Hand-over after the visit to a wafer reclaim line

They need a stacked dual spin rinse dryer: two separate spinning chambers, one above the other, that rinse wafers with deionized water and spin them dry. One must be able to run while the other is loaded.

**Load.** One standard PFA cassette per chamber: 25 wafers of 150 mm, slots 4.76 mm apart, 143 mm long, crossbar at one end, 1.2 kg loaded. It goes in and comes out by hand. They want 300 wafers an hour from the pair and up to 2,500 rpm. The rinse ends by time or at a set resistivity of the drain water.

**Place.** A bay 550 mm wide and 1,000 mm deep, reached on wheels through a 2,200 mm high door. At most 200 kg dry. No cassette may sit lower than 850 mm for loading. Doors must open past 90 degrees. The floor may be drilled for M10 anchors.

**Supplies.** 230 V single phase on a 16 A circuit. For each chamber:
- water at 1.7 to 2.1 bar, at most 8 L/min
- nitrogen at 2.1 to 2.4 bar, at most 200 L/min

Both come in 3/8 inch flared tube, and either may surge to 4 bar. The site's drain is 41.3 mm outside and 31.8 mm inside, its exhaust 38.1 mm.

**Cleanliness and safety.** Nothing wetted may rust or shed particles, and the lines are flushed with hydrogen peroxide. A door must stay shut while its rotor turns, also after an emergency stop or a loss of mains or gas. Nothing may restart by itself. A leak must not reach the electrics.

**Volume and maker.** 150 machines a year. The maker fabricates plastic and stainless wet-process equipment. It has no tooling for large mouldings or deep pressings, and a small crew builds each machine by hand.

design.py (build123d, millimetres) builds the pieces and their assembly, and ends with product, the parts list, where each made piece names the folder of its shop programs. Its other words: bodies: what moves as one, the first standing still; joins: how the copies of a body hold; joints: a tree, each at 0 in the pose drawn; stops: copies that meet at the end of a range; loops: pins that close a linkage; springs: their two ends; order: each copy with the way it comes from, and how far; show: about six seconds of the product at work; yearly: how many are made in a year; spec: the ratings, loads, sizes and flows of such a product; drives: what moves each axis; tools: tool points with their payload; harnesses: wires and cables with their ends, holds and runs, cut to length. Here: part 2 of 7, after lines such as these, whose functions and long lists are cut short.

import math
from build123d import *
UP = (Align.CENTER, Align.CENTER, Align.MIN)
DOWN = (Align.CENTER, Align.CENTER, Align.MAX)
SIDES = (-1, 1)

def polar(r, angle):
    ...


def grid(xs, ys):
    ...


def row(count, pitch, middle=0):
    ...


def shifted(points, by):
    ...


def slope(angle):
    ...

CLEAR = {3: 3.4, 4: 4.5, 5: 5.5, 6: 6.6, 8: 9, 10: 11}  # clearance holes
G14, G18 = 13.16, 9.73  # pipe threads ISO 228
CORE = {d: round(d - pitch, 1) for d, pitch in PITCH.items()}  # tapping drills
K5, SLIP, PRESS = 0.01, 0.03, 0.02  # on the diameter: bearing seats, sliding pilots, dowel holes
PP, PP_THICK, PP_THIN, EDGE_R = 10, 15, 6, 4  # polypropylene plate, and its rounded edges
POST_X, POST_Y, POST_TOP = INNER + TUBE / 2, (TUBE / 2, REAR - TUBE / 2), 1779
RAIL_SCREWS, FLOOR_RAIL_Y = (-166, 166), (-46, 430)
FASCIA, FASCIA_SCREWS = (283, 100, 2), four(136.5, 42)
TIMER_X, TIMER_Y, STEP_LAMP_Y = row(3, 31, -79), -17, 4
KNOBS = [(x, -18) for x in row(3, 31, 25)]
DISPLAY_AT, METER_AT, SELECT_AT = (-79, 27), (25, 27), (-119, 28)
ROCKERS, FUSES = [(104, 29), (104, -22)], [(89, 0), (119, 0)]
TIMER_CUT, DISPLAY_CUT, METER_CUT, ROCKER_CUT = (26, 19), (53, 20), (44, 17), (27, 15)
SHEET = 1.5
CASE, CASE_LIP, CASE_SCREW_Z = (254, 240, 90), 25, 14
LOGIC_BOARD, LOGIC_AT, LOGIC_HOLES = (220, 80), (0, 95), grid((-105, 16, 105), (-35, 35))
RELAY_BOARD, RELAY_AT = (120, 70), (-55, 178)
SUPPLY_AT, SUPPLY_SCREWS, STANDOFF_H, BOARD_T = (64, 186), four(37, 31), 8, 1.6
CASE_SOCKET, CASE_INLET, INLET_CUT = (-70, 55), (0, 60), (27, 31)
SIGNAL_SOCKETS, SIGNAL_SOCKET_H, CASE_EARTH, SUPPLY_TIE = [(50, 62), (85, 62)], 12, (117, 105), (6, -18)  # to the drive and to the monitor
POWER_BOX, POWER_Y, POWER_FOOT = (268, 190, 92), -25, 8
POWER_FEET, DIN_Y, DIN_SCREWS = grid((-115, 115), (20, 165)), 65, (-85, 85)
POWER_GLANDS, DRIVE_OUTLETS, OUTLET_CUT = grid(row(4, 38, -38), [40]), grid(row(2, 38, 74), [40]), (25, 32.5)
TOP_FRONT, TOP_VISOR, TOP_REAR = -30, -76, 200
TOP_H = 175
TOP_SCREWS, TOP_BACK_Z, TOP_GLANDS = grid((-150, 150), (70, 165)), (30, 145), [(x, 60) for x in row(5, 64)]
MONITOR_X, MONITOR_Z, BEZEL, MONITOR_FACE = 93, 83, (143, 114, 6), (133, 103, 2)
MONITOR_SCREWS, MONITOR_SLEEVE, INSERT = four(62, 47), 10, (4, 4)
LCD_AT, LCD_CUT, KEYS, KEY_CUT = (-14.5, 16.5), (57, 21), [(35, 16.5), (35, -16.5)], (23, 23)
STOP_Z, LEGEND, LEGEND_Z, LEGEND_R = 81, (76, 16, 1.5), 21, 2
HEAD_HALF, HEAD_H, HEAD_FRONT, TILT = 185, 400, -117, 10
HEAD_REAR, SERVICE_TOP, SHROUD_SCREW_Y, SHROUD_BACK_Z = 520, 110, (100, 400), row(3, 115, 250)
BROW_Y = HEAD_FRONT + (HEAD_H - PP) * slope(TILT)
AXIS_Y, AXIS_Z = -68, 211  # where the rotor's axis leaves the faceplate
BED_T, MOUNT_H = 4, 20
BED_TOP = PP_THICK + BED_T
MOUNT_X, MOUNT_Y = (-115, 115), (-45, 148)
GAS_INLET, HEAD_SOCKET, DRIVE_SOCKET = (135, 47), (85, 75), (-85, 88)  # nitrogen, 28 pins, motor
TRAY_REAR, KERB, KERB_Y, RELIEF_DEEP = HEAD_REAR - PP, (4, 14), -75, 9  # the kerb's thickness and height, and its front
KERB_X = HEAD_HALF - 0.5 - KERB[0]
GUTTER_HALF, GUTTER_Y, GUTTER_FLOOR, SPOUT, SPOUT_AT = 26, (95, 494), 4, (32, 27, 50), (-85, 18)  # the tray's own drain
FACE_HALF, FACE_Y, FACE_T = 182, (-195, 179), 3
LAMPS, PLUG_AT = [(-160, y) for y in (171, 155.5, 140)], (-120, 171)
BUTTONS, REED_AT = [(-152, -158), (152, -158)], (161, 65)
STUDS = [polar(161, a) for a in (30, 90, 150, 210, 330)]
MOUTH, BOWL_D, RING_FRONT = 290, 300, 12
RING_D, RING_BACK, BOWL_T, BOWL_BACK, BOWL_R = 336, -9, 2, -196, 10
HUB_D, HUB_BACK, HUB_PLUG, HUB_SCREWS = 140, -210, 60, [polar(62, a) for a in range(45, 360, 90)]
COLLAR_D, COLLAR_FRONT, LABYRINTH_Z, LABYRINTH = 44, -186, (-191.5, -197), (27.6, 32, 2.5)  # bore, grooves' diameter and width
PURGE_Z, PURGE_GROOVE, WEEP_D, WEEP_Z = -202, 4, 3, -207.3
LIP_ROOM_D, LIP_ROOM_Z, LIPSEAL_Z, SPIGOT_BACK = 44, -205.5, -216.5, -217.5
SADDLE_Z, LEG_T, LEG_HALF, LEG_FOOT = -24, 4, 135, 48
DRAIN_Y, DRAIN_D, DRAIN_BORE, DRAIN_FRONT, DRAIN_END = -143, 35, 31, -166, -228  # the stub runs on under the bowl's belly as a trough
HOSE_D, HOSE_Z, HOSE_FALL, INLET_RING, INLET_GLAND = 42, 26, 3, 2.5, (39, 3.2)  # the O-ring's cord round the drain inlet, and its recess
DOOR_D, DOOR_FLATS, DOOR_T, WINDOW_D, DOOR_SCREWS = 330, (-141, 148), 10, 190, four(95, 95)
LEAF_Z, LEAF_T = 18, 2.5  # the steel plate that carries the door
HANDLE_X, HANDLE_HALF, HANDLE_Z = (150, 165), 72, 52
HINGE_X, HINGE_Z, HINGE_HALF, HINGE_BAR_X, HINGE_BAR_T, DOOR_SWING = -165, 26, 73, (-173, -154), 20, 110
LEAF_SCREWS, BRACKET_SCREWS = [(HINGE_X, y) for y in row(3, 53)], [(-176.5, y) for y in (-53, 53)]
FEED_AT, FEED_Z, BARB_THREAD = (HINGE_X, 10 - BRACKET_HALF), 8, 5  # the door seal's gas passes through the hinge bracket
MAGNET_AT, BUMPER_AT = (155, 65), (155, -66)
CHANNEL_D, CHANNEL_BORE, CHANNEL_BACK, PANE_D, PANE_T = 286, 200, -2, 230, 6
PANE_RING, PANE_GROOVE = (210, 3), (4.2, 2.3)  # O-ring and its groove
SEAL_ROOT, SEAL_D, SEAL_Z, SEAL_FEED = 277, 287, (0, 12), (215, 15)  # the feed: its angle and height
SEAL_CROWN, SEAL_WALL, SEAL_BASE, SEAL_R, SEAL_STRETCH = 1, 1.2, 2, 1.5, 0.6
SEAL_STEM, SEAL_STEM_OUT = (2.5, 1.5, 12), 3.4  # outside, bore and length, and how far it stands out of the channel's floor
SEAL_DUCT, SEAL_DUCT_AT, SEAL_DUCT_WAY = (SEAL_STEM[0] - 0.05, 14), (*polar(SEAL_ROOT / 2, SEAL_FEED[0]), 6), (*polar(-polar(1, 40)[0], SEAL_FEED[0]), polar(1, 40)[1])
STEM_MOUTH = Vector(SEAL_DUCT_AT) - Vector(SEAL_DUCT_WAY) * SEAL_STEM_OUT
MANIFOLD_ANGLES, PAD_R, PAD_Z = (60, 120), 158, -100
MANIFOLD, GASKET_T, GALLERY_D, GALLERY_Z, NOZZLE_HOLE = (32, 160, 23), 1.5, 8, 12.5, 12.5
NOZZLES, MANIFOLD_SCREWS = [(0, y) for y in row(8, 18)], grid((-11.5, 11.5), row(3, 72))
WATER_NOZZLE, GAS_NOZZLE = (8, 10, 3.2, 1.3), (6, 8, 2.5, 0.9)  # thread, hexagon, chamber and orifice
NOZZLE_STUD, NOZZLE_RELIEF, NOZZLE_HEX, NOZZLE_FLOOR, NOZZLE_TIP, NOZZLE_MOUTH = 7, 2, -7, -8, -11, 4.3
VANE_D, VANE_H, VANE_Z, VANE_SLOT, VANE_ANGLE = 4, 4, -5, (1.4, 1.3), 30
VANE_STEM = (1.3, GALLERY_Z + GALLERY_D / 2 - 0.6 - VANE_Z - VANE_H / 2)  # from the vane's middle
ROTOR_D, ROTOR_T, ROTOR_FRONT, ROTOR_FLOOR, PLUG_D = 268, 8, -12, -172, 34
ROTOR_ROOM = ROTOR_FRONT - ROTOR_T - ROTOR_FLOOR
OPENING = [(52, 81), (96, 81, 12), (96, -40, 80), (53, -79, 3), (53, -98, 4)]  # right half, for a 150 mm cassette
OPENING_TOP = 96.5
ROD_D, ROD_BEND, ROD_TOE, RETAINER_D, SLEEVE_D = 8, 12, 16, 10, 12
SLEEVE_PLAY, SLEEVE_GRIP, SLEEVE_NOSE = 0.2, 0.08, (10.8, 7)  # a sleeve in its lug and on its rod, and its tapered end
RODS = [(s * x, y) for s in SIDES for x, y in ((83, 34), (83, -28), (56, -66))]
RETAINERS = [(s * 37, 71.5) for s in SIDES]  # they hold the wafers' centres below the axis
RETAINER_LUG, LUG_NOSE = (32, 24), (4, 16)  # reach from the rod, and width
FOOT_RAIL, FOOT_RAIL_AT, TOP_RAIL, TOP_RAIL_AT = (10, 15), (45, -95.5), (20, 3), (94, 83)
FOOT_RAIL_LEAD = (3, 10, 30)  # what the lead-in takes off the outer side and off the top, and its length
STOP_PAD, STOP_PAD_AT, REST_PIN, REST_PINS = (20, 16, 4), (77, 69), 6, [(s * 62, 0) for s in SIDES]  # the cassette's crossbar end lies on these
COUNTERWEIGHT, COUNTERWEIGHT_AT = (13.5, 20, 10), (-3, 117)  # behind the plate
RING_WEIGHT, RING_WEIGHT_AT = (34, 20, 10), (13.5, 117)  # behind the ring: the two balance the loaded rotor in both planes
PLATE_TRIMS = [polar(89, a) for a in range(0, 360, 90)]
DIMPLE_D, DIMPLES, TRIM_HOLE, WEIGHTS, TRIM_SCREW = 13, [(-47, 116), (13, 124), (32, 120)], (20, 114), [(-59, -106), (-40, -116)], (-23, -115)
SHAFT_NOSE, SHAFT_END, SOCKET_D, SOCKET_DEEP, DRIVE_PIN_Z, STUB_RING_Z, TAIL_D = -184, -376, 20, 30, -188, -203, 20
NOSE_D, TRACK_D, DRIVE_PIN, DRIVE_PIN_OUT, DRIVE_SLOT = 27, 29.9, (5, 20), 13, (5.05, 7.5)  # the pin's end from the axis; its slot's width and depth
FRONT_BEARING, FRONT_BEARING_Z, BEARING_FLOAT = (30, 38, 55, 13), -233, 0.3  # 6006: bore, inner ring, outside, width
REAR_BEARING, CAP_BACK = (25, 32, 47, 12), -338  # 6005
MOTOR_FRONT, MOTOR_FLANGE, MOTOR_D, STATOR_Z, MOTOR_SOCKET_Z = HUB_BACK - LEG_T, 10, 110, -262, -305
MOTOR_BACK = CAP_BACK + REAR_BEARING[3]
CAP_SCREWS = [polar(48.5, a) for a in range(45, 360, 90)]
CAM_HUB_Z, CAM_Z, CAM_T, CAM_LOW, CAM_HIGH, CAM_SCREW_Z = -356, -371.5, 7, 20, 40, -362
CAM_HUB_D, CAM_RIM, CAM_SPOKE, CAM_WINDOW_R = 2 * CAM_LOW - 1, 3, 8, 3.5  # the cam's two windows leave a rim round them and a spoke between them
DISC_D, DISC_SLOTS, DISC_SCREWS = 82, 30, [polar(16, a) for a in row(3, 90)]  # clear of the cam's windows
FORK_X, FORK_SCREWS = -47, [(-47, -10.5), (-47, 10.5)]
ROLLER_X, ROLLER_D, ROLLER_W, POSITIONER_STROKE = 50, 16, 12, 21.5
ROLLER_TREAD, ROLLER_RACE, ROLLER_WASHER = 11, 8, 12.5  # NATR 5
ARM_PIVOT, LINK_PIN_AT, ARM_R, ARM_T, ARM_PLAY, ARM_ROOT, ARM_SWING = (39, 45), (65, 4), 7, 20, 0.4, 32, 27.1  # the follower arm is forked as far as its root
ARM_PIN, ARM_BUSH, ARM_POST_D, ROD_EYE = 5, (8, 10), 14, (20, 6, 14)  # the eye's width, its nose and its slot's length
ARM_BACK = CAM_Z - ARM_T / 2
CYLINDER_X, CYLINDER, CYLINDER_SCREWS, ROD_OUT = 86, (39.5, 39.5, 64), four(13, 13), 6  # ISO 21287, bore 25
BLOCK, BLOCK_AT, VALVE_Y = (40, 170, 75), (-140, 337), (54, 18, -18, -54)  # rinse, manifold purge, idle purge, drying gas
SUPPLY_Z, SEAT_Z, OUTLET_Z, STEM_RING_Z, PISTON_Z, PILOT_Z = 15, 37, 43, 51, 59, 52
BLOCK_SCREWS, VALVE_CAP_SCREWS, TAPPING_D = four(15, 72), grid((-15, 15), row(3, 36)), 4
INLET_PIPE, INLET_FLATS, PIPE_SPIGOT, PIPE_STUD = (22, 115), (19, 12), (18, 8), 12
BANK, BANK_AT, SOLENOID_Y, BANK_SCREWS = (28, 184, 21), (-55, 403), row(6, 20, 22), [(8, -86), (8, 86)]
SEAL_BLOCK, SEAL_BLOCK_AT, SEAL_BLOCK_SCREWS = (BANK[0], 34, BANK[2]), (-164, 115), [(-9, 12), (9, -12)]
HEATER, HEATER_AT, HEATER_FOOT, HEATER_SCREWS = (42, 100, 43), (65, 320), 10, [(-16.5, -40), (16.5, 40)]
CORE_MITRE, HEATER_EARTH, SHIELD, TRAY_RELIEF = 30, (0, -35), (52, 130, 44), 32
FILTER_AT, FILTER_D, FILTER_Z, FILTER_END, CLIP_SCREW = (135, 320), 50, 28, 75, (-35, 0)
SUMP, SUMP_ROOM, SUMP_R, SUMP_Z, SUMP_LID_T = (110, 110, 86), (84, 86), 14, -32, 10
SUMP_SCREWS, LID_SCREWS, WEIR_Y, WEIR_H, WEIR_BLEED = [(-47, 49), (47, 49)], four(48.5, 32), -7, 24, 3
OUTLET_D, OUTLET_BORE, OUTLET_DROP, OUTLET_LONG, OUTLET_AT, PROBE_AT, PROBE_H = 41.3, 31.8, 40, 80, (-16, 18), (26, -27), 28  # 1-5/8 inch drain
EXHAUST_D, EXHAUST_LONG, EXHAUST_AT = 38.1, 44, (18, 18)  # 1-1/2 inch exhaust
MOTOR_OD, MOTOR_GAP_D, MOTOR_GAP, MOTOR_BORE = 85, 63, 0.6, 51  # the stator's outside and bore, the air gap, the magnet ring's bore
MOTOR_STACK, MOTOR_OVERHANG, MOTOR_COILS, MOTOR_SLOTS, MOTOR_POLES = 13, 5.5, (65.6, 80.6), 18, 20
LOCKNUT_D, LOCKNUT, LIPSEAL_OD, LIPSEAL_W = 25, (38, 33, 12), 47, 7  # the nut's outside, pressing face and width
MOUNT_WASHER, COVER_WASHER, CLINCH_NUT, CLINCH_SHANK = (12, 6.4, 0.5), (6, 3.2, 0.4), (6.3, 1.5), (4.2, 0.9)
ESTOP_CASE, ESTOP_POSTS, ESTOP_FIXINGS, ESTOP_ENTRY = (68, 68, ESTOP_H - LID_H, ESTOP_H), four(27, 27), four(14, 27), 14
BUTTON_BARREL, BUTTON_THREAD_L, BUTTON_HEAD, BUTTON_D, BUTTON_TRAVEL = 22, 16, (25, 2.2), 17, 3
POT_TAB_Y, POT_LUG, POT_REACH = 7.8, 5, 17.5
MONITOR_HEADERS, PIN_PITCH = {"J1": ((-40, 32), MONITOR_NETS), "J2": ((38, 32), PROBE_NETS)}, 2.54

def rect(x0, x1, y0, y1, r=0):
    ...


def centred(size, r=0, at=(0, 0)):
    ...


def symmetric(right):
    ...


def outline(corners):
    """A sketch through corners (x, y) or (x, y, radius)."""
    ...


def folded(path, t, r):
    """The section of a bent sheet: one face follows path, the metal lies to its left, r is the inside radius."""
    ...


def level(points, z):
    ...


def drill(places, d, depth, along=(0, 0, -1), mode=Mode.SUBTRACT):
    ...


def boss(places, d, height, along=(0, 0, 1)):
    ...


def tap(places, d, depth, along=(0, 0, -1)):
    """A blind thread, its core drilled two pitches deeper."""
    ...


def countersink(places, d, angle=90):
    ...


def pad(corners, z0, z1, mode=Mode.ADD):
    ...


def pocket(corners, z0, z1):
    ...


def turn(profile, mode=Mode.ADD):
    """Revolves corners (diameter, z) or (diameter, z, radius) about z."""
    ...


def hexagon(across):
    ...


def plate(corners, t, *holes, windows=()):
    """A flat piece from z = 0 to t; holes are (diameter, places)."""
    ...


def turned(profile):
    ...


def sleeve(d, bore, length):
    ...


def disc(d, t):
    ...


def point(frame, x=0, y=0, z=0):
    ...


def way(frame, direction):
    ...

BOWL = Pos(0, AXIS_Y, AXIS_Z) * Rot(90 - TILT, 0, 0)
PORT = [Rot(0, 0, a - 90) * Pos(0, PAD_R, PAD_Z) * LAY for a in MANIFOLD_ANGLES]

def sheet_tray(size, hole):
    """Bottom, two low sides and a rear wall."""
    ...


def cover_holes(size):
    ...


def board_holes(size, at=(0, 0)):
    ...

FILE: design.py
def make_controller_panel():
    cuts = [centred(TIMER_CUT, 0, (x, TIMER_Y)) for x in TIMER_X] + [centred(ROCKER_CUT, 0, at) for at in ROCKERS]
    cuts += [centred(DISPLAY_CUT, 0, DISPLAY_AT), centred(METER_CUT, 0, METER_AT)]
    return plate(centred(FASCIA, 3), FASCIA[2], (CLEAR[4], FASCIA_SCREWS), (7.2, KNOBS), (3.2, [(x + POT_TAB_Y, y) for x, y in KNOBS]), (12.2, FUSES),
                 (6, [SELECT_AT, *grid(TIMER_X, [STEP_LAMP_Y])]), windows=cuts)


def make_controller_chassis():
    with BuildPart() as chassis:
        sheet_tray(CASE, 3)
        drill([(SUPPLY_AT[0] + x, SUPPLY_AT[1] + y, SHEET) for x, y in SUPPLY_SCREWS], CLEAR[3], SHEET)
        drill([(CASE_SOCKET[0], CASE[1], CASE_SOCKET[1])], 32.2, SHEET, (0, -1, 0))
        drill([(x, CASE[1], z) for x, z in SIGNAL_SOCKETS], 16.2, SHEET, (0, -1, 0))
        extrude(Plane.XZ.offset(-CASE[1]) * outline(centred(INLET_CUT, 0, CASE_INLET)), amount=SHEET, mode=Mode.SUBTRACT)  # IEC 60320 C14
    return chassis.part


def make_controller_cover():
    w, d, h = CASE
    with BuildPart() as cover:
        extrude(Plane.XZ.offset(-1) * folded([(w / 2 + SHEET, 3), (w / 2 + SHEET, h), (-w / 2 - SHEET, h), (-w / 2 - SHEET, 3)], SHEET, SHEET), amount=1 - d)
        drill(cover_holes(CASE), CLEAR[3], 2 * w, (-1, 0, 0))
        drill([(w, y, z) for y, z in grid(row(5, 15, SUPPLY_AT[1]), row(3, 15, 60))], 5, 2 * w, (-1, 0, 0))  # vents
    return cover.part


def make_logic_board():
    return plate(centred(LOGIC_BOARD), BOARD_T, (3.2, LOGIC_HOLES))


def make_relay_board():
    return plate(centred(RELAY_BOARD), BOARD_T, (3.2, board_holes(RELAY_BOARD)))


def make_power_tray():
    with BuildPart() as tray:
        sheet_tray(POWER_BOX, CLINCH_SHANK[0])
        drill(level(POWER_FEET, SHEET), CLEAR[4], SHEET)
        drill([(x, DIN_Y, SHEET) for x in DIN_SCREWS], CLINCH_SHANK[0], SHEET)
        drill([(x, POWER_BOX[1], z) for x, z in POWER_GLANDS], 16.2, SHEET, (0, -1, 0))
        for at in DRIVE_OUTLETS:
            extrude(Plane.XZ.offset(-POWER_BOX[1]) * outline(centred(OUTLET_CUT, 0, at)), amount=SHEET, mode=Mode.SUBTRACT)  # IEC 60320 sheet F
    return tray.part


def make_power_wall():
    w, d, h = POWER_BOX
    with BuildPart() as wall:
        extrude(folded([(-w / 2 - SHEET, d), (-w / 2 - SHEET, -2 * SHEET), (w / 2 + SHEET, -2 * SHEET), (w / 2 + SHEET, d)], SHEET, SHEET), amount=h)
        drill(cover_holes(POWER_BOX), CLEAR[3], 2 * w, (-1, 0, 0))
    return wall.part


def make_power_lid():
    return plate(rect(-POWER_BOX[0] / 2 - SHEET, POWER_BOX[0] / 2 + SHEET, -2 * SHEET, POWER_BOX[1], 2 * SHEET), SHEET)


# ---------------------------------------------------------------- monitor box
def make_top_side(buttons=()):
    with BuildPart() as side:
        pad([(TOP_FRONT - 2, 0), (TOP_REAR, 0), (TOP_REAR, TOP_H), (TOP_VISOR, TOP_H)], 0, PP)
        tap([(TOP_REAR, z, PP / 2) for z in TOP_BACK_Z], 4, 14, (-1, 0, 0))
        if buttons:
            drill(level(buttons, PP), BUTTON_BARREL + 0.3, PP)
    return side.part


def make_top_front():
    middles = [(s * MONITOR_X, MONITOR_Z) for s in SIDES]
    with BuildPart() as front:
        pad(rect(-HEAD_HALF, HEAD_HALF, 0, TOP_H - PP), 0, PP)
        for at in middles:
            pocket(centred((112, 82), 6, at), 0, PP)
            drill(level(shifted(MONITOR_SCREWS, at), PP), CLEAR[3], PP)
        drill(level(shifted(ESTOP_FIXINGS, (0, STOP_Z)), PP), 4, PP)
        drill([(0, STOP_Z, PP)], ESTOP_ENTRY, PP)
        pocket(centred((LEGEND[0] + 0.4, LEGEND[1] + 0.4), LEGEND_R, (0, LEGEND_Z)), PP - LEGEND[2], PP)  # the legend plate lies in it, under the bezels' edges
    return front.part


def make_top_roof():
    return plate(rect(-HEAD_HALF, HEAD_HALF, TOP_VISOR + 3, TOP_REAR), PP)


def make_top_floor():
    return plate(rect(-HEAD_HALF, HEAD_HALF, TOP_FRONT + PP, TOP_REAR), PP, (CLEAR[5], TOP_SCREWS))


def edge_screws(heights):
    """Through a back, into the rear edges of two sides."""
    return grid((-HEAD_HALF - PP / 2, HEAD_HALF + PP / 2), heights)


def make_top_back():
    return plate(rect(-HEAD_HALF - PP, HEAD_HALF + PP, 0, TOP_H), PP_THIN, (CLEAR[4], edge_screws(TOP_BACK_Z)), (16, TOP_GLANDS))


def make_station_spacer():
    return plate(centred((42, 66)), BEZEL[2], (CLEAR[4], ESTOP_FIXINGS), (ESTOP_ENTRY, [(0, 0)]))


def make_legend_plate():
    return plate(centred(LEGEND, LEGEND_R), LEGEND[2])


def make_monitor_bezel():
    with BuildPart() as bezel:
        pad(centred(BEZEL, 5), 0, BEZEL[2])
        chamfer(bezel.edges().group_by(Axis.Z)[-1], 1)
        pocket(centred((MONITOR_FACE[0] + 0.4, MONITOR_FACE[1] + 0.4), 3.5), BEZEL[2] - MONITOR_FACE[2], BEZEL[2])
        pocket(centred((116, 86), 6), 0, BEZEL[2])
        drill(level(MONITOR_SCREWS, BEZEL[2]), INSERT[0], BEZEL[2])
    return bezel.part


def make_monitor_face():
    return plate(centred(MONITOR_FACE, 3.5), MONITOR_FACE[2], windows=[centred(LCD_CUT, 0, LCD_AT), *[centred(KEY_CUT, 0, at) for at in KEYS]])


def flipped(points):
    """From the monitor's face to its board, whose parts look to the rear."""
    return [(x, -y) for x, y in points]


def make_monitor_board():
    pins = [(u, y) for (x, y), count in zip((LCD_AT, *KEYS), (4, 2, 2)) for u in row(count, PIN_PITCH, x)]
    return plate(centred(MONITOR_FACE), BOARD_T, (3.2, MONITOR_SCREWS), (1, flipped(pins)))


# ---------------------------------------------------------------- head housing
def gutter():
    """Under the drain hose, and along the service panel to the spout."""
    (front, turn_off), left, rear = GUTTER_Y, SPOUT_AT[0] - SPOUT[0] / 2, TRAY_REAR + 8
    return [(GUTTER_HALF, front, 6), (GUTTER_HALF, rear, 6), (left, rear, 6), (left, turn_off, 6), (-GUTTER_HALF, turn_off, 6), (-GUTTER_HALF, front, 6)]


def valve_screws():
    return shifted(BLOCK_SCREWS, BLOCK_AT) + shifted(BANK_SCREWS, BANK_AT) + shifted(SEAL_BLOCK_SCREWS, SEAL_BLOCK_AT)


def make_tray():
    """With the kerbs and the service panel welded on it is a pan: a leak runs down its gutter and out of the spout, behind the cabinet."""
    with BuildPart() as tray:
        pad(rect(-HEAD_HALF, HEAD_HALF, HEAD_FRONT, TRAY_REAR), 0, PP_THICK)
        pocket(gutter(), GUTTER_FLOOR, PP_THICK)
        drill(level(grid(RAIL_SCREWS, POST_Y), PP_THICK), CLEAR[5], PP_THICK)  # shut by the base plate, which these screws clamp on them
        drill(level([*grid(MOUNT_X, MOUNT_Y), *shifted([CLIP_SCREW], FILTER_AT)], PP_THICK), 8, RELIEF_DEEP)  # clear of the screws in the base plate
        drill(level(valve_screws(), PP_THICK), CLEAR[6], 4)  # under the screws' tips
        drill(level(shifted(HEATER_SCREWS, HEATER_AT), PP_THICK), TRAY_RELIEF, RELIEF_DEEP)  # the plate is warm under the heater's feet
        for s in SIDES:
            tap([(s * HEAD_HALF, y, PP_THICK / 2) for y in SHROUD_SCREW_Y], 4, 14, (-s, 0, 0))
    return tray.part


def make_side_kerb():
    return plate(rect(KERB_Y, TRAY_REAR, 0, KERB[1]), KERB[0])


def make_front_kerb():
    return plate(rect(-KERB_X, KERB_X, 0, KERB[1]), KERB[0])


def make_service_panel():
    with BuildPart() as panel:
        add(plate(rect(0.5 - HEAD_HALF, HEAD_HALF - 0.5, 0, SERVICE_TOP), PP, (20, [GAS_INLET]), (INLET_PIPE[0] + 0.5, [(BLOCK_AT[0], BED_TOP + SUPPLY_Z)]), (32, [HEAD_SOCKET]),
                  (16, [DRIVE_SOCKET]), (DRAIN_D + 0.4, [(0, HOSE_Z)]), (SPOUT[0] + 0.2, [SPOUT_AT]), (CLEAR[5], SUMP_SCREWS)))
        drill([(0, HOSE_Z, 0)], *INLET_GLAND, (0, 0, 1))
    return panel.part


def make_tray_spout():
    return sleeve(*SPOUT)


def make_shroud_side():
    with BuildPart() as side:
        pad([(HEAD_FRONT, 0), (HEAD_REAR, 0), (HEAD_REAR, HEAD_H - PP), (BROW_Y, HEAD_H - PP)], 0, PP)
        drill(level(grid(SHROUD_SCREW_Y, [PP_THICK / 2]), PP), CLEAR[4], PP)
        tap([(HEAD_REAR, z, PP / 2) for z in SHROUD_BACK_Z], 4, 14, (-1, 0, 0))
    return side.part


def make_shroud_top(screws=()):
    """Only the upper one is tapped, for the monitor box."""
    with BuildPart() as top:
        pad(rect(-HEAD_HALF - PP, HEAD_HALF + PP, BROW_Y, HEAD_REAR), 0, PP)
        fillet(top.edges().filter_by(Axis.Y).group_by(Axis.Z)[-1], EDGE_R)
        if screws:
            drill(level(screws, PP), 5, PP)
    return top.part


def make_shroud_back():
    """Comes off to reach filter, valves, positioner and the rotor's draw bolt, while the heads stay stacked."""
    vents = [centred((110, 8), 3.5, at) for at in grid((-75, 75), (*row(3, 20, 160), *row(3, 20, 300)))]
    return plate(symmetric([(HEAD_HALF + PP, SERVICE_TOP), (HEAD_HALF + PP, HEAD_H, EDGE_R)]), PP_THIN, (CLEAR[4], edge_screws(SHROUD_BACK_Z)), windows=vents)


def make_base_plate():
    gap = symmetric([(28, HEAD_REAR), (28, 170, 5), (75, 110, 10), (75, 0, 10)])  # for the bowl's belly and the drain hose
    tapped = valve_screws() + shifted(HEATER_SCREWS, HEATER_AT) + shifted([CLIP_SCREW], FILTER_AT)
    return plate(rect(5 - HEAD_HALF, HEAD_HALF - 5, -70, HEAD_REAR - 18, 5), BED_T, (CLEAR[5], grid(RAIL_SCREWS, POST_Y)), (6, grid(MOUNT_X, MOUNT_Y)), (4, tapped), windows=[gap])


def leg(z, top, mount_y):
    """A sheet square to the rotor's axis, whose foot lies level on two rubber mounts."""
    seat = BED_TOP + MOUNT_H
    cos, sin = polar(1, TILT)
    heel = (seat - AXIS_Z - z * sin) / cos
    extrude(Plane.YZ * folded([(top, z), (heel, z), (heel + LEG_FOOT * sin, z - LEG_FOOT * cos)], LEG_T, LEG_T + 1), amount=LEG_HALF, both=True)
    drill([point(BOWL.inverse(), x, mount_y, seat) for x in MOUNT_X], 7, LEG_T, (0, cos, sin))


def make_bowl_saddle():
    with BuildPart() as saddle:
        leg(SADDLE_Z, -95, MOUNT_Y[0])
        drill([(0, 0, SADDLE_Z)], BOWL_D, LEG_T)
    return saddle.part


def make_motor_bracket():
    with BuildPart() as bracket:
        leg(HUB_BACK, HUB_D / 2, MOUNT_Y[1])
        for s in SIDES:
            pocket([(s * 55, HUB_D / 2), (s * LEG_HALF, HUB_D / 2), (s * LEG_HALF, -100)], MOTOR_FRONT, HUB_BACK)
        pocket(rect(-35, 35, -200, -92, 15), HUB_BACK - 2 * LEG_FOOT, HUB_BACK)  # over the drain
        drill([(0, 0, HUB_BACK)], FRONT_BEARING[2] + 0.5, LEG_T)
        drill(level(HUB_SCREWS, HUB_BACK), CLEAR[6], LEG_T)
    return bracket.part


# ---------------------------------------------------------------- bowl
def make_faceplate():
    return plate(rect(-FACE_HALF, FACE_HALF, *FACE_Y, 2), FACE_T, (BOWL_D + 0.6, [(0, 0)]), (8.2, LAMPS), (8, [PLUG_AT]), (22.2, BUTTONS), (6, [REED_AT]), (4, BRACKET_SCREWS),
                 (7, [FEED_AT]))


def make_bowl_ring():
    with BuildPart() as ring:
        turn([(MOUTH, RING_BACK), (RING_D, RING_BACK), (RING_D, -FACE_T), (BOWL_D, -FACE_T), (BOWL_D, RING_FRONT, 1.5), (MOUTH, RING_FRONT, 1.5)])
        drill(level(STUDS, -FACE_T), CLEAR[4], -RING_BACK)
        countersink(level(STUDS, -FACE_T), 8)  # for the studs' flanges
    return ring.part


def make_bowl_shell():
    inside, floor = BOWL_D - 2 * BOWL_T, BOWL_BACK + BOWL_T
    with BuildPart() as shell:
        turn([(BOWL_D, RING_BACK), (BOWL_D, BOWL_BACK, BOWL_R), (HUB_PLUG, BOWL_BACK), (HUB_PLUG, floor), (inside, floor, BOWL_R - BOWL_T), (inside, RING_BACK)])
        for port in PORT:
            drill([point(port, x, y) for x, y in NOZZLES], NOZZLE_HOLE, 15, way(port, (0, 0, -1)))
        drill([(0, DRAIN_Y, DRAIN_FRONT)], DRAIN_BORE, DRAIN_FRONT - BOWL_BACK)
    return shell.part


def make_bowl_hub():
    """Nitrogen enters the labyrinth's last groove. Most leaves forward, so that no water creeps along the shaft; the rest sweeps the room
    in front of the lip seal and takes its dust, and any water, out through the weep hole. The spigot stands in the seat of the motor's front bearing."""
    (gap, groove, width), floor, plug = LABYRINTH, BOWL_BACK + BOWL_T, HUB_PLUG - 0.2
    spigot, seat = FRONT_BEARING[2] - 3 * SLIP, LIPSEAL_Z + LIPSEAL_W
    with BuildPart() as hub:
        turn([(gap, COLLAR_FRONT), (COLLAR_D - 2, COLLAR_FRONT), (COLLAR_D, COLLAR_FRONT - 1), (COLLAR_D, floor, 2), (plug, floor), (plug, BOWL_BACK), (HUB_D, BOWL_BACK),
              (HUB_D, HUB_BACK), (spigot, HUB_BACK), (spigot, SPIGOT_BACK + 0.5), (spigot - 1, SPIGOT_BACK), (LIPSEAL_OD + 0.6, SPIGOT_BACK), (LIPSEAL_OD, LIPSEAL_Z),
              (LIPSEAL_OD, seat), (LIP_ROOM_D, seat), (LIP_ROOM_D, LIP_ROOM_Z), (gap, LIP_ROOM_Z)])
        drill([(0, 0, z) for z in LABYRINTH_Z], groove, width, (0, 0, 1))
        drill([(0, 0, PURGE_Z + PURGE_GROOVE / 2)], groove, PURGE_GROOVE)
        drill(level(HUB_SCREWS, BOWL_BACK), 6, BOWL_BACK - HUB_BACK)
        pocket(rect(-HUB_D, 1 - HUB_D / 2, -20, 20), HUB_BACK, BOWL_BACK)  # seat of the purge fitting
        drill([(1 - HUB_D / 2, 0, PURGE_Z)], 5, 7, (1, 0, 0))
        drill([(-HUB_D / 2, 0, PURGE_Z)], CORE[5], HUB_D / 2, (1, 0, 0))
        drill([(0, -HUB_D / 2, WEEP_Z)], WEEP_D, HUB_D / 2, (0, 1, 0))
    return hub.part


def make_manifold_pad():
    """Welded all round and in each nozzle's hole, so that no crevice leads past the gasket to the screws."""
    with BuildPart() as piece:
        pad(centred(MANIFOLD), -12, 0)
        drill([(0, -MANIFOLD[1], -PAD_R)], BOWL_D, 2 * MANIFOLD[1], (0, 1, 0))
        drill(level(NOZZLES, 0), NOZZLE_HOLE, 12)
        drill(level(MANIFOLD_SCREWS, 0), 4, 12)
    return piece.part


def make_manifold_gasket():
    """Half a turn of the screws past touch squeezes it by 23%."""
    return plate(centred(MANIFOLD), GASKET_T, (NOZZLE_HOLE, NOZZLES), (CLEAR[4], MANIFOLD_SCREWS))


def manifold(nozzle_thread):
    w, length, h = MANIFOLD
    with BuildPart() as bar:
        Box(w, length, h, align=UP)
        drill([(0, length / 2, GALLERY_Z)], GALLERY_D, length - 12, (0, -1, 0))
        tap([(0, length / 2, GALLERY_Z)], G14, 11, (0, -1, 0))
        drill(level(NOZZLES, 0), nozzle_thread, NOZZLE_STUD + 1, (0, 0, 1))
        drill(level(NOZZLES, 0), CORE[nozzle_thread], GALLERY_Z, (0, 0, 1))
        drill(level(MANIFOLD_SCREWS, h), CLEAR[4], h)
    return bar.part


def make_water_manifold():
    return manifold(WATER_NOZZLE[0])


def make_gas_manifold():
    return manifold(GAS_NOZZLE[0])


def nozzle_body(d, across, chamber, orifice):
    root, nose = CORE[d] - 0.4, across - 0.5
    turn([(0, NOZZLE_STUD), (root, NOZZLE_STUD), (d, NOZZLE_STUD - (d - root) / 2), (d, NOZZLE_RELIEF), (root, NOZZLE_RELIEF), (root, 0), (nose, 0), (nose, NOZZLE_FLOOR),
          (across / 2, NOZZLE_TIP), (0, NOZZLE_TIP)])
    pad(hexagon(across), NOZZLE_HEX, 0)
    throat = NOZZLE_FLOOR - (chamber - orifice) / 2 * slope(20)
    turn([(0, NOZZLE_STUD), (chamber, NOZZLE_STUD), (chamber, NOZZLE_FLOOR), (orifice, throat), (orifice, NOZZLE_TIP), (0, NOZZLE_TIP)], Mode.SUBTRACT)

def make_nozzle():
    """A cone nozzle. Behind valve, tubes and swirl vanes, eight orifices of 1.3 pass about 7 L/min from a supply of 1.9 bar."""
    chamber = WATER_NOZZLE[2]
    with BuildPart() as nozzle:
        nozzle_body(*WATER_NOZZLE)
        turn([(0, NOZZLE_STUD), (NOZZLE_MOUTH, NOZZLE_STUD), (VANE_D, VANE_Z + VANE_H - 1), (VANE_D, VANE_Z), (chamber + 0.1, VANE_Z), (chamber, NOZZLE_FLOOR),
              (0, NOZZLE_FLOOR)], Mode.SUBTRACT)  # drafted, but for the vane's seat
    return nozzle.part


def make_swirl_vane():
    """Two slanted slots spin the water, so that the jets open into cones which overlap on the wafers. The water presses it onto its shoulder,
    and its stem ends under the gallery's roof, so that it cannot leave its seat."""
    width, depth = VANE_SLOT
    with BuildPart() as vane:
        Cylinder(VANE_D / 2 + 2 * PRESS, VANE_H)
        with Locations(*[Rot(0, 0, a) * Pos(VANE_D / 2) * Rot(VANE_ANGLE, 0, 0) for a in (0, 180)]):
            Box(2 * depth, width, 2 * VANE_H, mode=Mode.SUBTRACT)
        boss([(0, 0, 0)], *VANE_STEM)
    return vane.part


def make_gas_nozzle():
    """Eight choked orifices of 0.9 pass 150 L/min of nitrogen at 2.1 bar and 80 C."""
    with BuildPart() as nozzle:
        nozzle_body(*GAS_NOZZLE)
    return nozzle.part


def make_drain_stub():
    """Its floor leaves the bowl 27 below the rotor's rim; 7 L/min need 23 at most."""
    with BuildPart() as stub:
        boss([(0, 0, DRAIN_END)], DRAIN_D, DRAIN_FRONT + BOWL_T - DRAIN_END)
        drill([(0, 0, DRAIN_FRONT)], DRAIN_BORE, DRAIN_FRONT - DRAIN_END)
        belly = Pos(0, -DRAIN_Y) * (Plane.XZ * outline([(0, BOWL_BACK), (BOWL_D / 2, BOWL_BACK, BOWL_R), (BOWL_D / 2, 0), (0, 0)]))
        revolve(belly, Axis((0, -DRAIN_Y, 0), (0, 0, 1)), mode=Mode.SUBTRACT)  # coped to the bowl's corner
    return stub.part


def make_drain_box():
    w, d, h = SUMP
    with BuildPart() as box:
        Box(w, d, h, align=UP)
        pocket(centred(SUMP_ROOM, SUMP_R), PP, h)
        drill([(0, -d / 2, HOSE_Z - SUMP_Z)], DRAIN_D, d / 2, (0, 1, 0))
        tap([(x, -d / 2, z - SUMP_Z) for x, z in SUMP_SCREWS], 5, 12, (0, 1, 0))
        drill([(*OUTLET_AT, PP)], OUTLET_D, PP)
        tap(level(LID_SCREWS, h), 4, 12)
    return box.part


def make_drain_inlet():
    """Its mouth is funnelled, so that it leaves no dam in the hose."""
    return turned([(DRAIN_BORE, 0), (DRAIN_D, 0), (DRAIN_D, 52), (DRAIN_D - 0.4, 54), (DRAIN_D - 1.6, 54), (DRAIN_BORE, 48)])


def mitred_pipe(length):
    """One leg of the drain's elbow, to where the axes meet."""
    with BuildPart() as pipe:
        add(sleeve(OUTLET_D, OUTLET_BORE, length + OUTLET_D))
        split(bisect_by=Plane((0, 0, length), z_dir=(1, 0, -1)))
    return pipe.part


def make_drain_neck():
    return mitred_pipe(OUTLET_DROP)


def make_drain_outlet():
    """It points to the rear, so that the site's pipe passes behind the lower drain box and the isolator."""
    return mitred_pipe(OUTLET_LONG)


def make_drain_weir():
    """Keeps the probe under water while 7 L/min pass 9 deep over it; the well empties through the bleed hole afterwards."""
    half = SUMP_ROOM[0] / 2 - 0.1
    return plate(rect(-half, half, 0, WEIR_H), PP_THIN, (WEIR_BLEED, [(0, WEIR_BLEED)]))


def make_exhaust_stub():
    return sleeve(EXHAUST_D, OUTLET_BORE, EXHAUST_LONG)


def make_drain_lid():
    return plate(centred(SUMP, 2), SUMP_LID_T, (CLEAR[4], LID_SCREWS), (20, [PROBE_AT]), (EXHAUST_D, [EXHAUST_AT]))


def make_drain_screen():
    (x, y), half, rear = OUTLET_AT, SUMP_ROOM[0] / 2 - 0.3, SUMP_ROOM[1] / 2 - 0.3
    holes = [(x + u, y + v) for u, v in [(0, 0), *[polar(11, a) for a in range(0, 360, 60)]]]
    return plate(symmetric([(half, WEIR_Y + 0.3, 1), (half, rear, SUMP_R)]), 1, (8, holes))


# ---------------------------------------------------------------- rotor
def make_rotor_ring():
    with BuildPart() as ring:
        Cylinder(ROTOR_D / 2, ROTOR_T, align=DOWN)
        chamfer(ring.edges().filter_by(GeomType.CIRCLE), 1)
        pocket(symmetric(OPENING), -ROTOR_T, 0)
        with BuildSketch():
            with BuildLine():
                x, y = OPENING[0]
                ThreePointArc((x, y), (0, OPENING_TOP), (-x, y))
                Line((-x, y), (x, y))
            make_face()
        extrude(amount=-ROTOR_T, mode=Mode.SUBTRACT)
        countersink(DIMPLES, DIMPLE_D, 118)  # sunk in balancing
        drill(level([TRIM_HOLE], 0), 6, ROTOR_T)
        drill(level(WEIGHTS, 0), 5, ROTOR_T)
        drill(level([TRIM_SCREW], 0), 3, ROTOR_T)
    return ring.part


def make_rotor_plate():
    with BuildPart() as back:
        Cylinder(ROTOR_D / 2, ROTOR_T, align=DOWN)
        chamfer(back.edges().filter_by(GeomType.CIRCLE), 1)
        drill([(0, 0, 0)], PLUG_D, ROTOR_T)
        drill(level(RODS, 0), ROD_D - PRESS, ROTOR_T)
        drill(level(RETAINERS, 0), RETAINER_D - PRESS, ROTOR_T)
        drill(level(REST_PINS, 0), REST_PIN - PRESS, ROTOR_T)
        drill(level(PLATE_TRIMS, 0), 8, ROTOR_T)
    return back.part


def make_rotor_stub():
    back, plug, pilot, end = ROTOR_FLOOR - ROTOR_T, PLUG_D - SLIP, SOCKET_D - SLIP, SHAFT_NOSE - SOCKET_DEEP + 2
    with BuildPart() as stub:
        turn([(0, ROTOR_FLOOR + 1.5), (plug - 2, ROTOR_FLOOR + 1.5), (plug, ROTOR_FLOOR + 0.5), (plug, back), (50, back), (50, SHAFT_NOSE), (pilot, SHAFT_NOSE),
              (pilot, end + 2), (pilot - 2, end), (0, end)])
        turn(rect(17.6, SOCKET_D, STUB_RING_Z - 1, STUB_RING_Z + 1), Mode.SUBTRACT)  # O-ring 17 x 1.5
        tap([(0, 0, end)], 8, 15, (0, 0, 1))
        drill([(DRIVE_PIN_OUT, 0, DRIVE_PIN_Z)], DRIVE_PIN[0] - PRESS, DRIVE_PIN[1], (-1, 0, 0))  # blind, so that the pin stands out on one side only
    return stub.part


def make_rotor_rod():
    """Drawn bar, pressed into the plate so that no crevice is left, and welded at its back. At 2,800 rpm its own mass and the cassette
    bend it with up to 195 MPa at the front of the plate, clear of the weld."""
    top = ROTOR_T + ROTOR_ROOM - ROD_D / 2
    with BuildPart() as rod:
        with BuildLine(Plane.XZ):
            FilletPolyline((0, 0), (0, top), (ROD_BEND + ROD_TOE, top), radius=ROD_BEND)
        with BuildSketch():
            Circle(ROD_D / 2)
        sweep()
    return rod.part


def make_retainer_rod():
    """Pressed and welded into the plate, and propped by its lug. At 2,800 rpm its own mass bends it with 140 MPa; drawn 316L yields at 400."""
    return turned([(0, -ROTOR_T), (RETAINER_D, -ROTOR_T), (RETAINER_D, ROTOR_ROOM - 1), (RETAINER_D - 1, ROTOR_ROOM), (0, ROTOR_ROOM)])


def make_retainer_sleeve():
    """Pushed on through the lug, after the rotor is welded and polished. Its tapered end stands ahead of rod and lug, so that wafers meet no steel."""
    bore, (tip, lead) = RETAINER_D - SLEEVE_GRIP, SLEEVE_NOSE
    return turned([(bore, 0), (SLEEVE_D, 0), (SLEEVE_D, ROTOR_ROOM), (tip, ROTOR_ROOM + lead), (bore, ROTOR_ROOM + lead)])


def make_retainer_lug():
    """An open saddle that props the rod from outside; the sleeve stands 2 proud of it toward the wafers."""
    (reach, width), (nose, tip) = RETAINER_LUG, LUG_NOSE
    return plate([(-nose, -tip / 2), (0, -width / 2), (reach, -width / 2, 2), (reach, width / 2, 2), (0, width / 2), (-nose, tip / 2)], LEG_T, (SLEEVE_D + SLEEVE_PLAY, [(0, 0)]))


def make_foot_rail(side=1):
    """The right (1) or left (-1) one. Its top rises from the ring's sill, and its outer side leads the cassette's foot in."""
    (w, h), (step, drop, lead) = FOOT_RAIL, FOOT_RAIL_LEAD

    def tapered(size, cut, s=1):
        return outline([(s * u, z) for u, z in ((-size / 2, 0), (size / 2, 0), (size / 2, ROTOR_ROOM - lead), (size / 2 - cut, ROTOR_ROOM), (-size / 2, ROTOR_ROOM))])
    with BuildPart() as rail:
        extrude(Plane.XZ * tapered(w, step, side), amount=h / 2, both=True)
        extrude(Plane.YZ * tapered(h, drop), amount=w, both=True, mode=Mode.INTERSECT)
    return rail.part


def make_top_rail():
    size, wall = TOP_RAIL
    return plate([(0, 0), (size, 0), (size, wall), (wall, wall), (wall, size), (0, size)], ROTOR_ROOM)


def make_cassette_stop():
    return plate(centred(STOP_PAD, 1), STOP_PAD[2])


def make_counterweight():
    return plate(centred(COUNTERWEIGHT), COUNTERWEIGHT[2])


def make_ring_weight():
    return plate(centred(RING_WEIGHT), RING_WEIGHT[2])


def make_balance_weight():
    return turned([(CLEAR[5], 0), (18, 0), (18, 2), (16, 3), (CLEAR[5], 3)])


# ---------------------------------------------------------------- motor and positioner
def make_motor_housing():
    """The front bearing floats in a plain H7 bore, preloaded by a wave washer; the rear one locates the shaft."""
    seat, flange, stator, wall = FRONT_BEARING[2], MOTOR_FRONT - MOTOR_FLANGE, MOTOR_OD + 0.05, FRONT_BEARING_Z - 4
    floor = FRONT_BEARING_Z - BEARING_FLOAT
    with BuildPart() as housing:
        turn([(seat + 1, MOTOR_FRONT), (HUB_D - 1, MOTOR_FRONT), (HUB_D, MOTOR_FRONT - 0.5), (HUB_D, flange), (MOTOR_D, flange, 1), (MOTOR_D, MOTOR_BACK + 0.5),
              (MOTOR_D - 1, MOTOR_BACK), (stator + 1, MOTOR_BACK), (stator, MOTOR_BACK + 1), (stator, STATOR_Z), (MOTOR_OD - 2.4, STATOR_Z), (MOTOR_OD - 2.4, wall),
              (seat - 6, wall), (seat - 6, floor), (seat, floor), (seat, MOTOR_FRONT - 0.5)])
        drill(level(HUB_SCREWS, MOTOR_FRONT), CLEAR[6], MOTOR_FLANGE)
        tap(level(CAP_SCREWS, MOTOR_BACK), 5, 12, (0, 0, 1))
        drill([(0, MOTOR_D / 2, MOTOR_SOCKET_Z)], 16, 15, (0, -1, 0))
        drill([(0, MOTOR_D / 2, MOTOR_SOCKET_Z)], 24, 2, (0, -1, 0))
    return housing.part


def make_motor_cap():
    outside = REAR_BEARING[2]
    with BuildPart() as cap:
        turn([(outside + 1, CAP_BACK), (MOTOR_D, CAP_BACK), (MOTOR_D, MOTOR_BACK), (MOTOR_OD, MOTOR_BACK), (MOTOR_OD, MOTOR_BACK + 5), (MOTOR_OD - 2, MOTOR_BACK + 6),
              (outside - 6, MOTOR_BACK + 6), (outside - 6, MOTOR_BACK), (outside, MOTOR_BACK), (outside, CAP_BACK + 0.5)])
        drill(level(CAP_SCREWS, MOTOR_BACK), CLEAR[5], REAR_BEARING[3])
    return cap.part


def make_motor_shaft():
    """It steps up from the front: the slotted nose passes the seal's lip untouched, a cone opens the lip, and the bearing slips over the lip's track."""
    front, rear, sleeve_seat, tail = FRONT_BEARING[0] + K5, REAR_BEARING[0] + K5, MOTOR_BORE - SLIP, TAIL_D - SLIP
    magnets, relief = STATOR_Z + 2, CAP_BACK + 1
    behind = magnets - MOTOR_STACK - 4
    with BuildPart() as shaft:
        turn([(SOCKET_D + 1, SHAFT_NOSE), (NOSE_D - 1, SHAFT_NOSE), (NOSE_D, SHAFT_NOSE - 0.5), (NOSE_D, LIP_ROOM_Z - 0.5), (TRACK_D, LIPSEAL_Z + LIPSEAL_W),
              (TRACK_D, SPIGOT_BACK), (front, SPIGOT_BACK - 1), (front, FRONT_BEARING_Z), (36, FRONT_BEARING_Z), (36, magnets + 5, 2),
              (54, magnets + 5), (54, magnets), (sleeve_seat, magnets), (sleeve_seat, behind + 1), (sleeve_seat - 1, behind), (31, behind, 2), (31, MOTOR_BACK),
              (rear, MOTOR_BACK), (rear, relief), (22.7, relief), (22.7, relief - 3), (LOCKNUT_D, relief - 3), (LOCKNUT_D, CAM_HUB_Z + 1), (LOCKNUT_D - 2, CAM_HUB_Z),
              (tail, CAM_HUB_Z), (tail, SHAFT_END + 0.5), (tail - 1, SHAFT_END), (CLEAR[8], SHAFT_END), (CLEAR[8], SHAFT_NOSE - SOCKET_DEEP),
              (SOCKET_D, SHAFT_NOSE - SOCKET_DEEP), (SOCKET_D, DRIVE_PIN_Z - 6), (SOCKET_D + 1, DRIVE_PIN_Z - 4)])  # the stub's O-ring clears the slot
        pocket(rect(0, NOSE_D, -DRIVE_SLOT[0] / 2, DRIVE_SLOT[0] / 2), SHAFT_NOSE - DRIVE_SLOT[1], SHAFT_NOSE)  # one slot: the rotor seats only in step with the cam
        pocket(rect(-TAIL_D, 1 - TAIL_D / 2, -6, 6), CAM_SCREW_Z - 4, CAM_SCREW_Z + 4)  # for the cam's set screw
    return shaft.part


def make_draw_washer():
    return sleeve(28, CLEAR[8], 3)


def make_positioner_plate():
    """Holds the rear bearing in, and carries the cylinder, the follower's post and the tachometer fork."""
    with BuildPart() as piece:
        boss([(0, 0, CAP_BACK - LEG_T)], MOTOR_D, LEG_T)
        extrude(Plane.XZ * folded([(CYLINDER_X, CAM_Z - 22), (CYLINDER_X, CAP_BACK), (0, CAP_BACK)], LEG_T, LEG_T + 1), amount=24, both=True)
        pad(rect(0, ARM_PIVOT[0] + 8, 0, ARM_PIVOT[1] + 8, 8), CAP_BACK - LEG_T, CAP_BACK)
        drill(level([ARM_PIVOT], CAP_BACK), 5, LEG_T)
        drill([(0, 0, CAP_BACK)], REAR_BEARING[2] - 6, LEG_T)
        drill(level(CAP_SCREWS, CAP_BACK), CLEAR[5], LEG_T)
        drill(level(FORK_SCREWS, CAP_BACK), 3, LEG_T)
        drill([(CYLINDER_X, 0, CAM_Z)], 12, LEG_T, (-1, 0, 0))
        drill([(CYLINDER_X, y, CAM_Z + z) for y, z in CYLINDER_SCREWS], CLEAR[5], LEG_T, (-1, 0, 0))
    return piece.part


def heart(inset=0):
    with BuildSketch() as sketch:
        with BuildLine():
            for s in SIDES:
                Spline(*[polar(CAM_LOW - inset + (CAM_HIGH - CAM_LOW) * a / 180, s * a) for a in range(0, 181, 15)])
        make_face()
        fillet(sketch.vertices(), 4)
    return sketch.sketch


def make_positioner_cam():
    """A heart cam: the roller turns it with 0.5 N m until it lies in the notch, where the rotor stands upright.
    The roller is let in while the rotor still creeps, so that it cannot hang on the tip.
    Rotors are balanced alone, so two windows in its high side balance the cam by itself."""
    back = Plane.XY.offset(CAM_Z - CAM_T / 2)
    with BuildPart() as cam:
        extrude(back * heart(), amount=CAM_T)
        boss([(0, 0, CAM_Z)], CAM_HUB_D, CAM_HUB_Z - CAM_Z)
        drill([(0, 0, CAM_HUB_Z)], TAIL_D, 25)
        with BuildSketch(back) as windows:
            add(heart(CAM_RIM))
            add(outline(rect(-CAM_HIGH, -CAM_SPOKE / 2, -CAM_HIGH, CAM_HIGH)), mode=Mode.INTERSECT)
            Circle(TAIL_D / 2 + CAM_RIM, mode=Mode.SUBTRACT)
            Rectangle(2 * CAM_HIGH, CAM_SPOKE, mode=Mode.SUBTRACT)
            fillet(windows.vertices(), CAM_WINDOW_R)
        extrude(amount=25, mode=Mode.SUBTRACT)
        tap(level(DISC_SCREWS, CAM_HUB_Z), 3, 7)
        drill([(-CAM_LOW, 0, CAM_SCREW_Z)], 5, CAM_LOW, (1, 0, 0))
    return cam.part


def make_tachometer_disc():
    with BuildPart() as wheel:
        with BuildSketch():
            Circle(DISC_D / 2)
            Circle(REAR_BEARING[0] / 2 + 0.2, mode=Mode.SUBTRACT)
            with PolarLocations(DISC_D / 2 - 5, DISC_SLOTS):
                Rectangle(6, 3, mode=Mode.SUBTRACT)
        extrude(amount=1)
        drill(level(DISC_SCREWS, 1), CLEAR[3], 1)
    return wheel.part


def make_roller_fork():
    """The follower arm. Cam, roller and rod eye run between its cheeks, and its pivot takes the cam's side thrust off the cylinder."""
    pins = [(ROLLER_X, 0), LINK_PIN_AT]
    (x, y), (link_x, link_y) = ARM_PIVOT, LINK_PIN_AT
    with BuildPart() as arm:
        pad([(x - ARM_R - 4, y + ARM_R + 1, ARM_R), (ROLLER_X - ARM_R + 1.5, -ARM_R, ARM_R), (link_x + ARM_R, -ARM_R, ARM_R), (link_x + ARM_R, link_y + 4, ARM_R),
             (x + ARM_R - 1, y + ARM_R + 1, ARM_R)], 0, ARM_T)
        pocket(rect(0, CYLINDER_X, -ARM_R, ARM_ROOT), (ARM_T - ROLLER_W - ARM_PLAY) / 2, (ARM_T + ROLLER_W + ARM_PLAY) / 2)
        drill(level(pins, ARM_T), ARM_PIN - PRESS, ARM_T)
        drill(level([ARM_PIVOT], ARM_T), ARM_BUSH[1], ARM_T)
    return arm.part


def make_follower_post():
    journal, shoulder, foot = ARM_BUSH[0] - 2 * SLIP, ARM_T + ARM_PLAY, CAP_BACK - LEG_T - ARM_BACK + ARM_PLAY / 2
    return turned([(CLEAR[5], 0), (journal - 0.6, 0), (journal, 0.3), (journal, shoulder), (ARM_POST_D, shoulder), (ARM_POST_D, foot), (CLEAR[5], foot)])


def make_rod_eye():
    """Along z from the end of the cylinder's rod. The link pin slides along the slot as the arm swings."""
    (width, nose, slot), reach = ROD_EYE, CYLINDER_X - ROD_OUT - LINK_PIN_AT[0]
    with BuildPart() as eye:
        with BuildSketch(Plane.YZ):
            add(outline(symmetric([(width / 2, 0), (width / 2, reach + nose, 3)])))
            with Locations((0, reach)):
                SlotOverall(slot, ARM_PIN + 0.1, mode=Mode.SUBTRACT)
        extrude(amount=ROLLER_W / 2, both=True)
        tap([(0, 0, 0)], 6, 8.5, (0, 0, 1))
    return eye.part


def make_cam_roller():
    return turned(rect(ROLLER_RACE + 0.1, ROLLER_D, -ROLLER_TREAD / 2, ROLLER_TREAD / 2))


def make_roller_hub():
    """The track roller's inner ring and side washers."""
    side = [(ARM_PIN, ROLLER_W / 2), (ROLLER_WASHER, ROLLER_W / 2), (ROLLER_WASHER, ROLLER_TREAD / 2 + 0.05), (ROLLER_RACE, ROLLER_TREAD / 2 + 0.05)]
    return turned([(d, s * z) for s in SIDES for d, z in side[::s]])


# ---------------------------------------------------------------- door
def door_disc(d, z0, z1):
    boss([(0, 0, z0)], d, z1 - z0)
    pad(rect(*DOOR_FLATS, -d, d), z0, z1, Mode.INTERSECT)


def make_door_ring():
    with BuildPart() as ring:
        door_disc(DOOR_D, 0, DOOR_T)
        drill([(0, 0, DOOR_T)], WINDOW_D, DOOR_T)
        fillet(ring.edges().group_by(Axis.Z)[-1], 2)
        drill(level(DOOR_SCREWS, DOOR_T), CLEAR[4], DOOR_T)
        drill(level(DOOR_SCREWS, DOOR_T), 8, 4)
    return ring.part


def make_door_leaf():
    """One sheet: hinge tab, ring and the folded bar handle."""
    lip, edge = HANDLE_X
    with BuildPart() as leaf:
        door_disc(DOOR_D - 2, 0, LEAF_T)
        pad(rect(HINGE_BAR_X[0], 0, -HINGE_HALF, HINGE_HALF), 0, LEAF_T)
        extrude(Plane.XZ * folded([(0, 0), (edge, 0), (edge, HANDLE_Z - LEAF_Z), (lip, HANDLE_Z - LEAF_Z)], LEAF_T, LEAF_T), amount=HANDLE_HALF, both=True)
        fillet(leaf.edges().filter_by(Axis.Z).group_by(Axis.Z)[-1], 4)  # the grip's corners
        drill([(0, 0, LEAF_T)], WINDOW_D + 2, LEAF_T)
        drill(level(DOOR_SCREWS + LEAF_SCREWS, LEAF_T), CLEAR[4], LEAF_T)
        drill(level([MAGNET_AT, BUMPER_AT], LEAF_T), 4, LEAF_T)
    return leaf.part


def make_seal_channel():
    seat, (angle, feed_z), (width, depth) = LEAF_Z - PANE_T, SEAL_FEED, PANE_GROOVE
    with BuildPart() as ring:
        turn([(CHANNEL_BORE, seat), (PANE_D + 0.4, seat), (PANE_D + 0.4, LEAF_Z), (CHANNEL_D, LEAF_Z), (CHANNEL_D, CHANNEL_BACK, 1), (CHANNEL_BORE + 20, CHANNEL_BACK),
              (CHANNEL_BORE, seat - 6)])
        turn(rect(SEAL_ROOT, CHANNEL_D, *SEAL_Z), Mode.SUBTRACT)
        turn(rect(PANE_RING[0], PANE_RING[0] + 2 * width, seat - depth, seat), Mode.SUBTRACT)
        tap(level(DOOR_SCREWS, LEAF_Z), 4, 13)
        mouth, inward = [(*polar(CHANNEL_D / 2, angle), feed_z)], (*polar(-1, angle), 0)
        drill(mouth, 3, BARB_THREAD + 1, inward)
        drill(mouth, CORE[3], 17, inward)
        drill([STEM_MOUTH], SEAL_DUCT[0], SEAL_DUCT[1] + SEAL_STEM_OUT, SEAL_DUCT_WAY)  # for the seal's stem
    return ring.part


def make_window():
    return disc(PANE_D, PANE_T)


def make_door_seal():
    """With its base bonded between the walls it is a closed tube, which is stretched into its channel. From 0.6 bar the thin crown
    bulges 1.5 against the bowl ring, while walls and base stay in the channel; vented, it lies flat again."""
    (z0, z1), root, under = SEAL_Z, SEAL_ROOT - SEAL_STRETCH, SEAL_D - 2 * SEAL_CROWN
    return turned([(root, z0), (SEAL_D, z0, SEAL_R), (SEAL_D, z1, SEAL_R), (root, z1), (root, z1 - SEAL_WALL), (under, z1 - SEAL_WALL, 0.5), (under, z0 + SEAL_WALL, 0.5),
                   (root, z0 + SEAL_WALL)])


def seal_band():
    root = SEAL_ROOT - SEAL_STRETCH
    return turned(rect(root, root + 2 * SEAL_BASE, SEAL_Z[0] + SEAL_WALL, SEAL_Z[1] - SEAL_WALL))


def make_seal_base():
    with BuildPart() as base:
        add(seal_band())
        drill([STEM_MOUTH], SEAL_STEM[0] - 0.3, SEAL_STEM[2], SEAL_DUCT_WAY)  # grips the stem
    return base.part


def make_seal_stem():
    return sleeve(*SEAL_STEM)
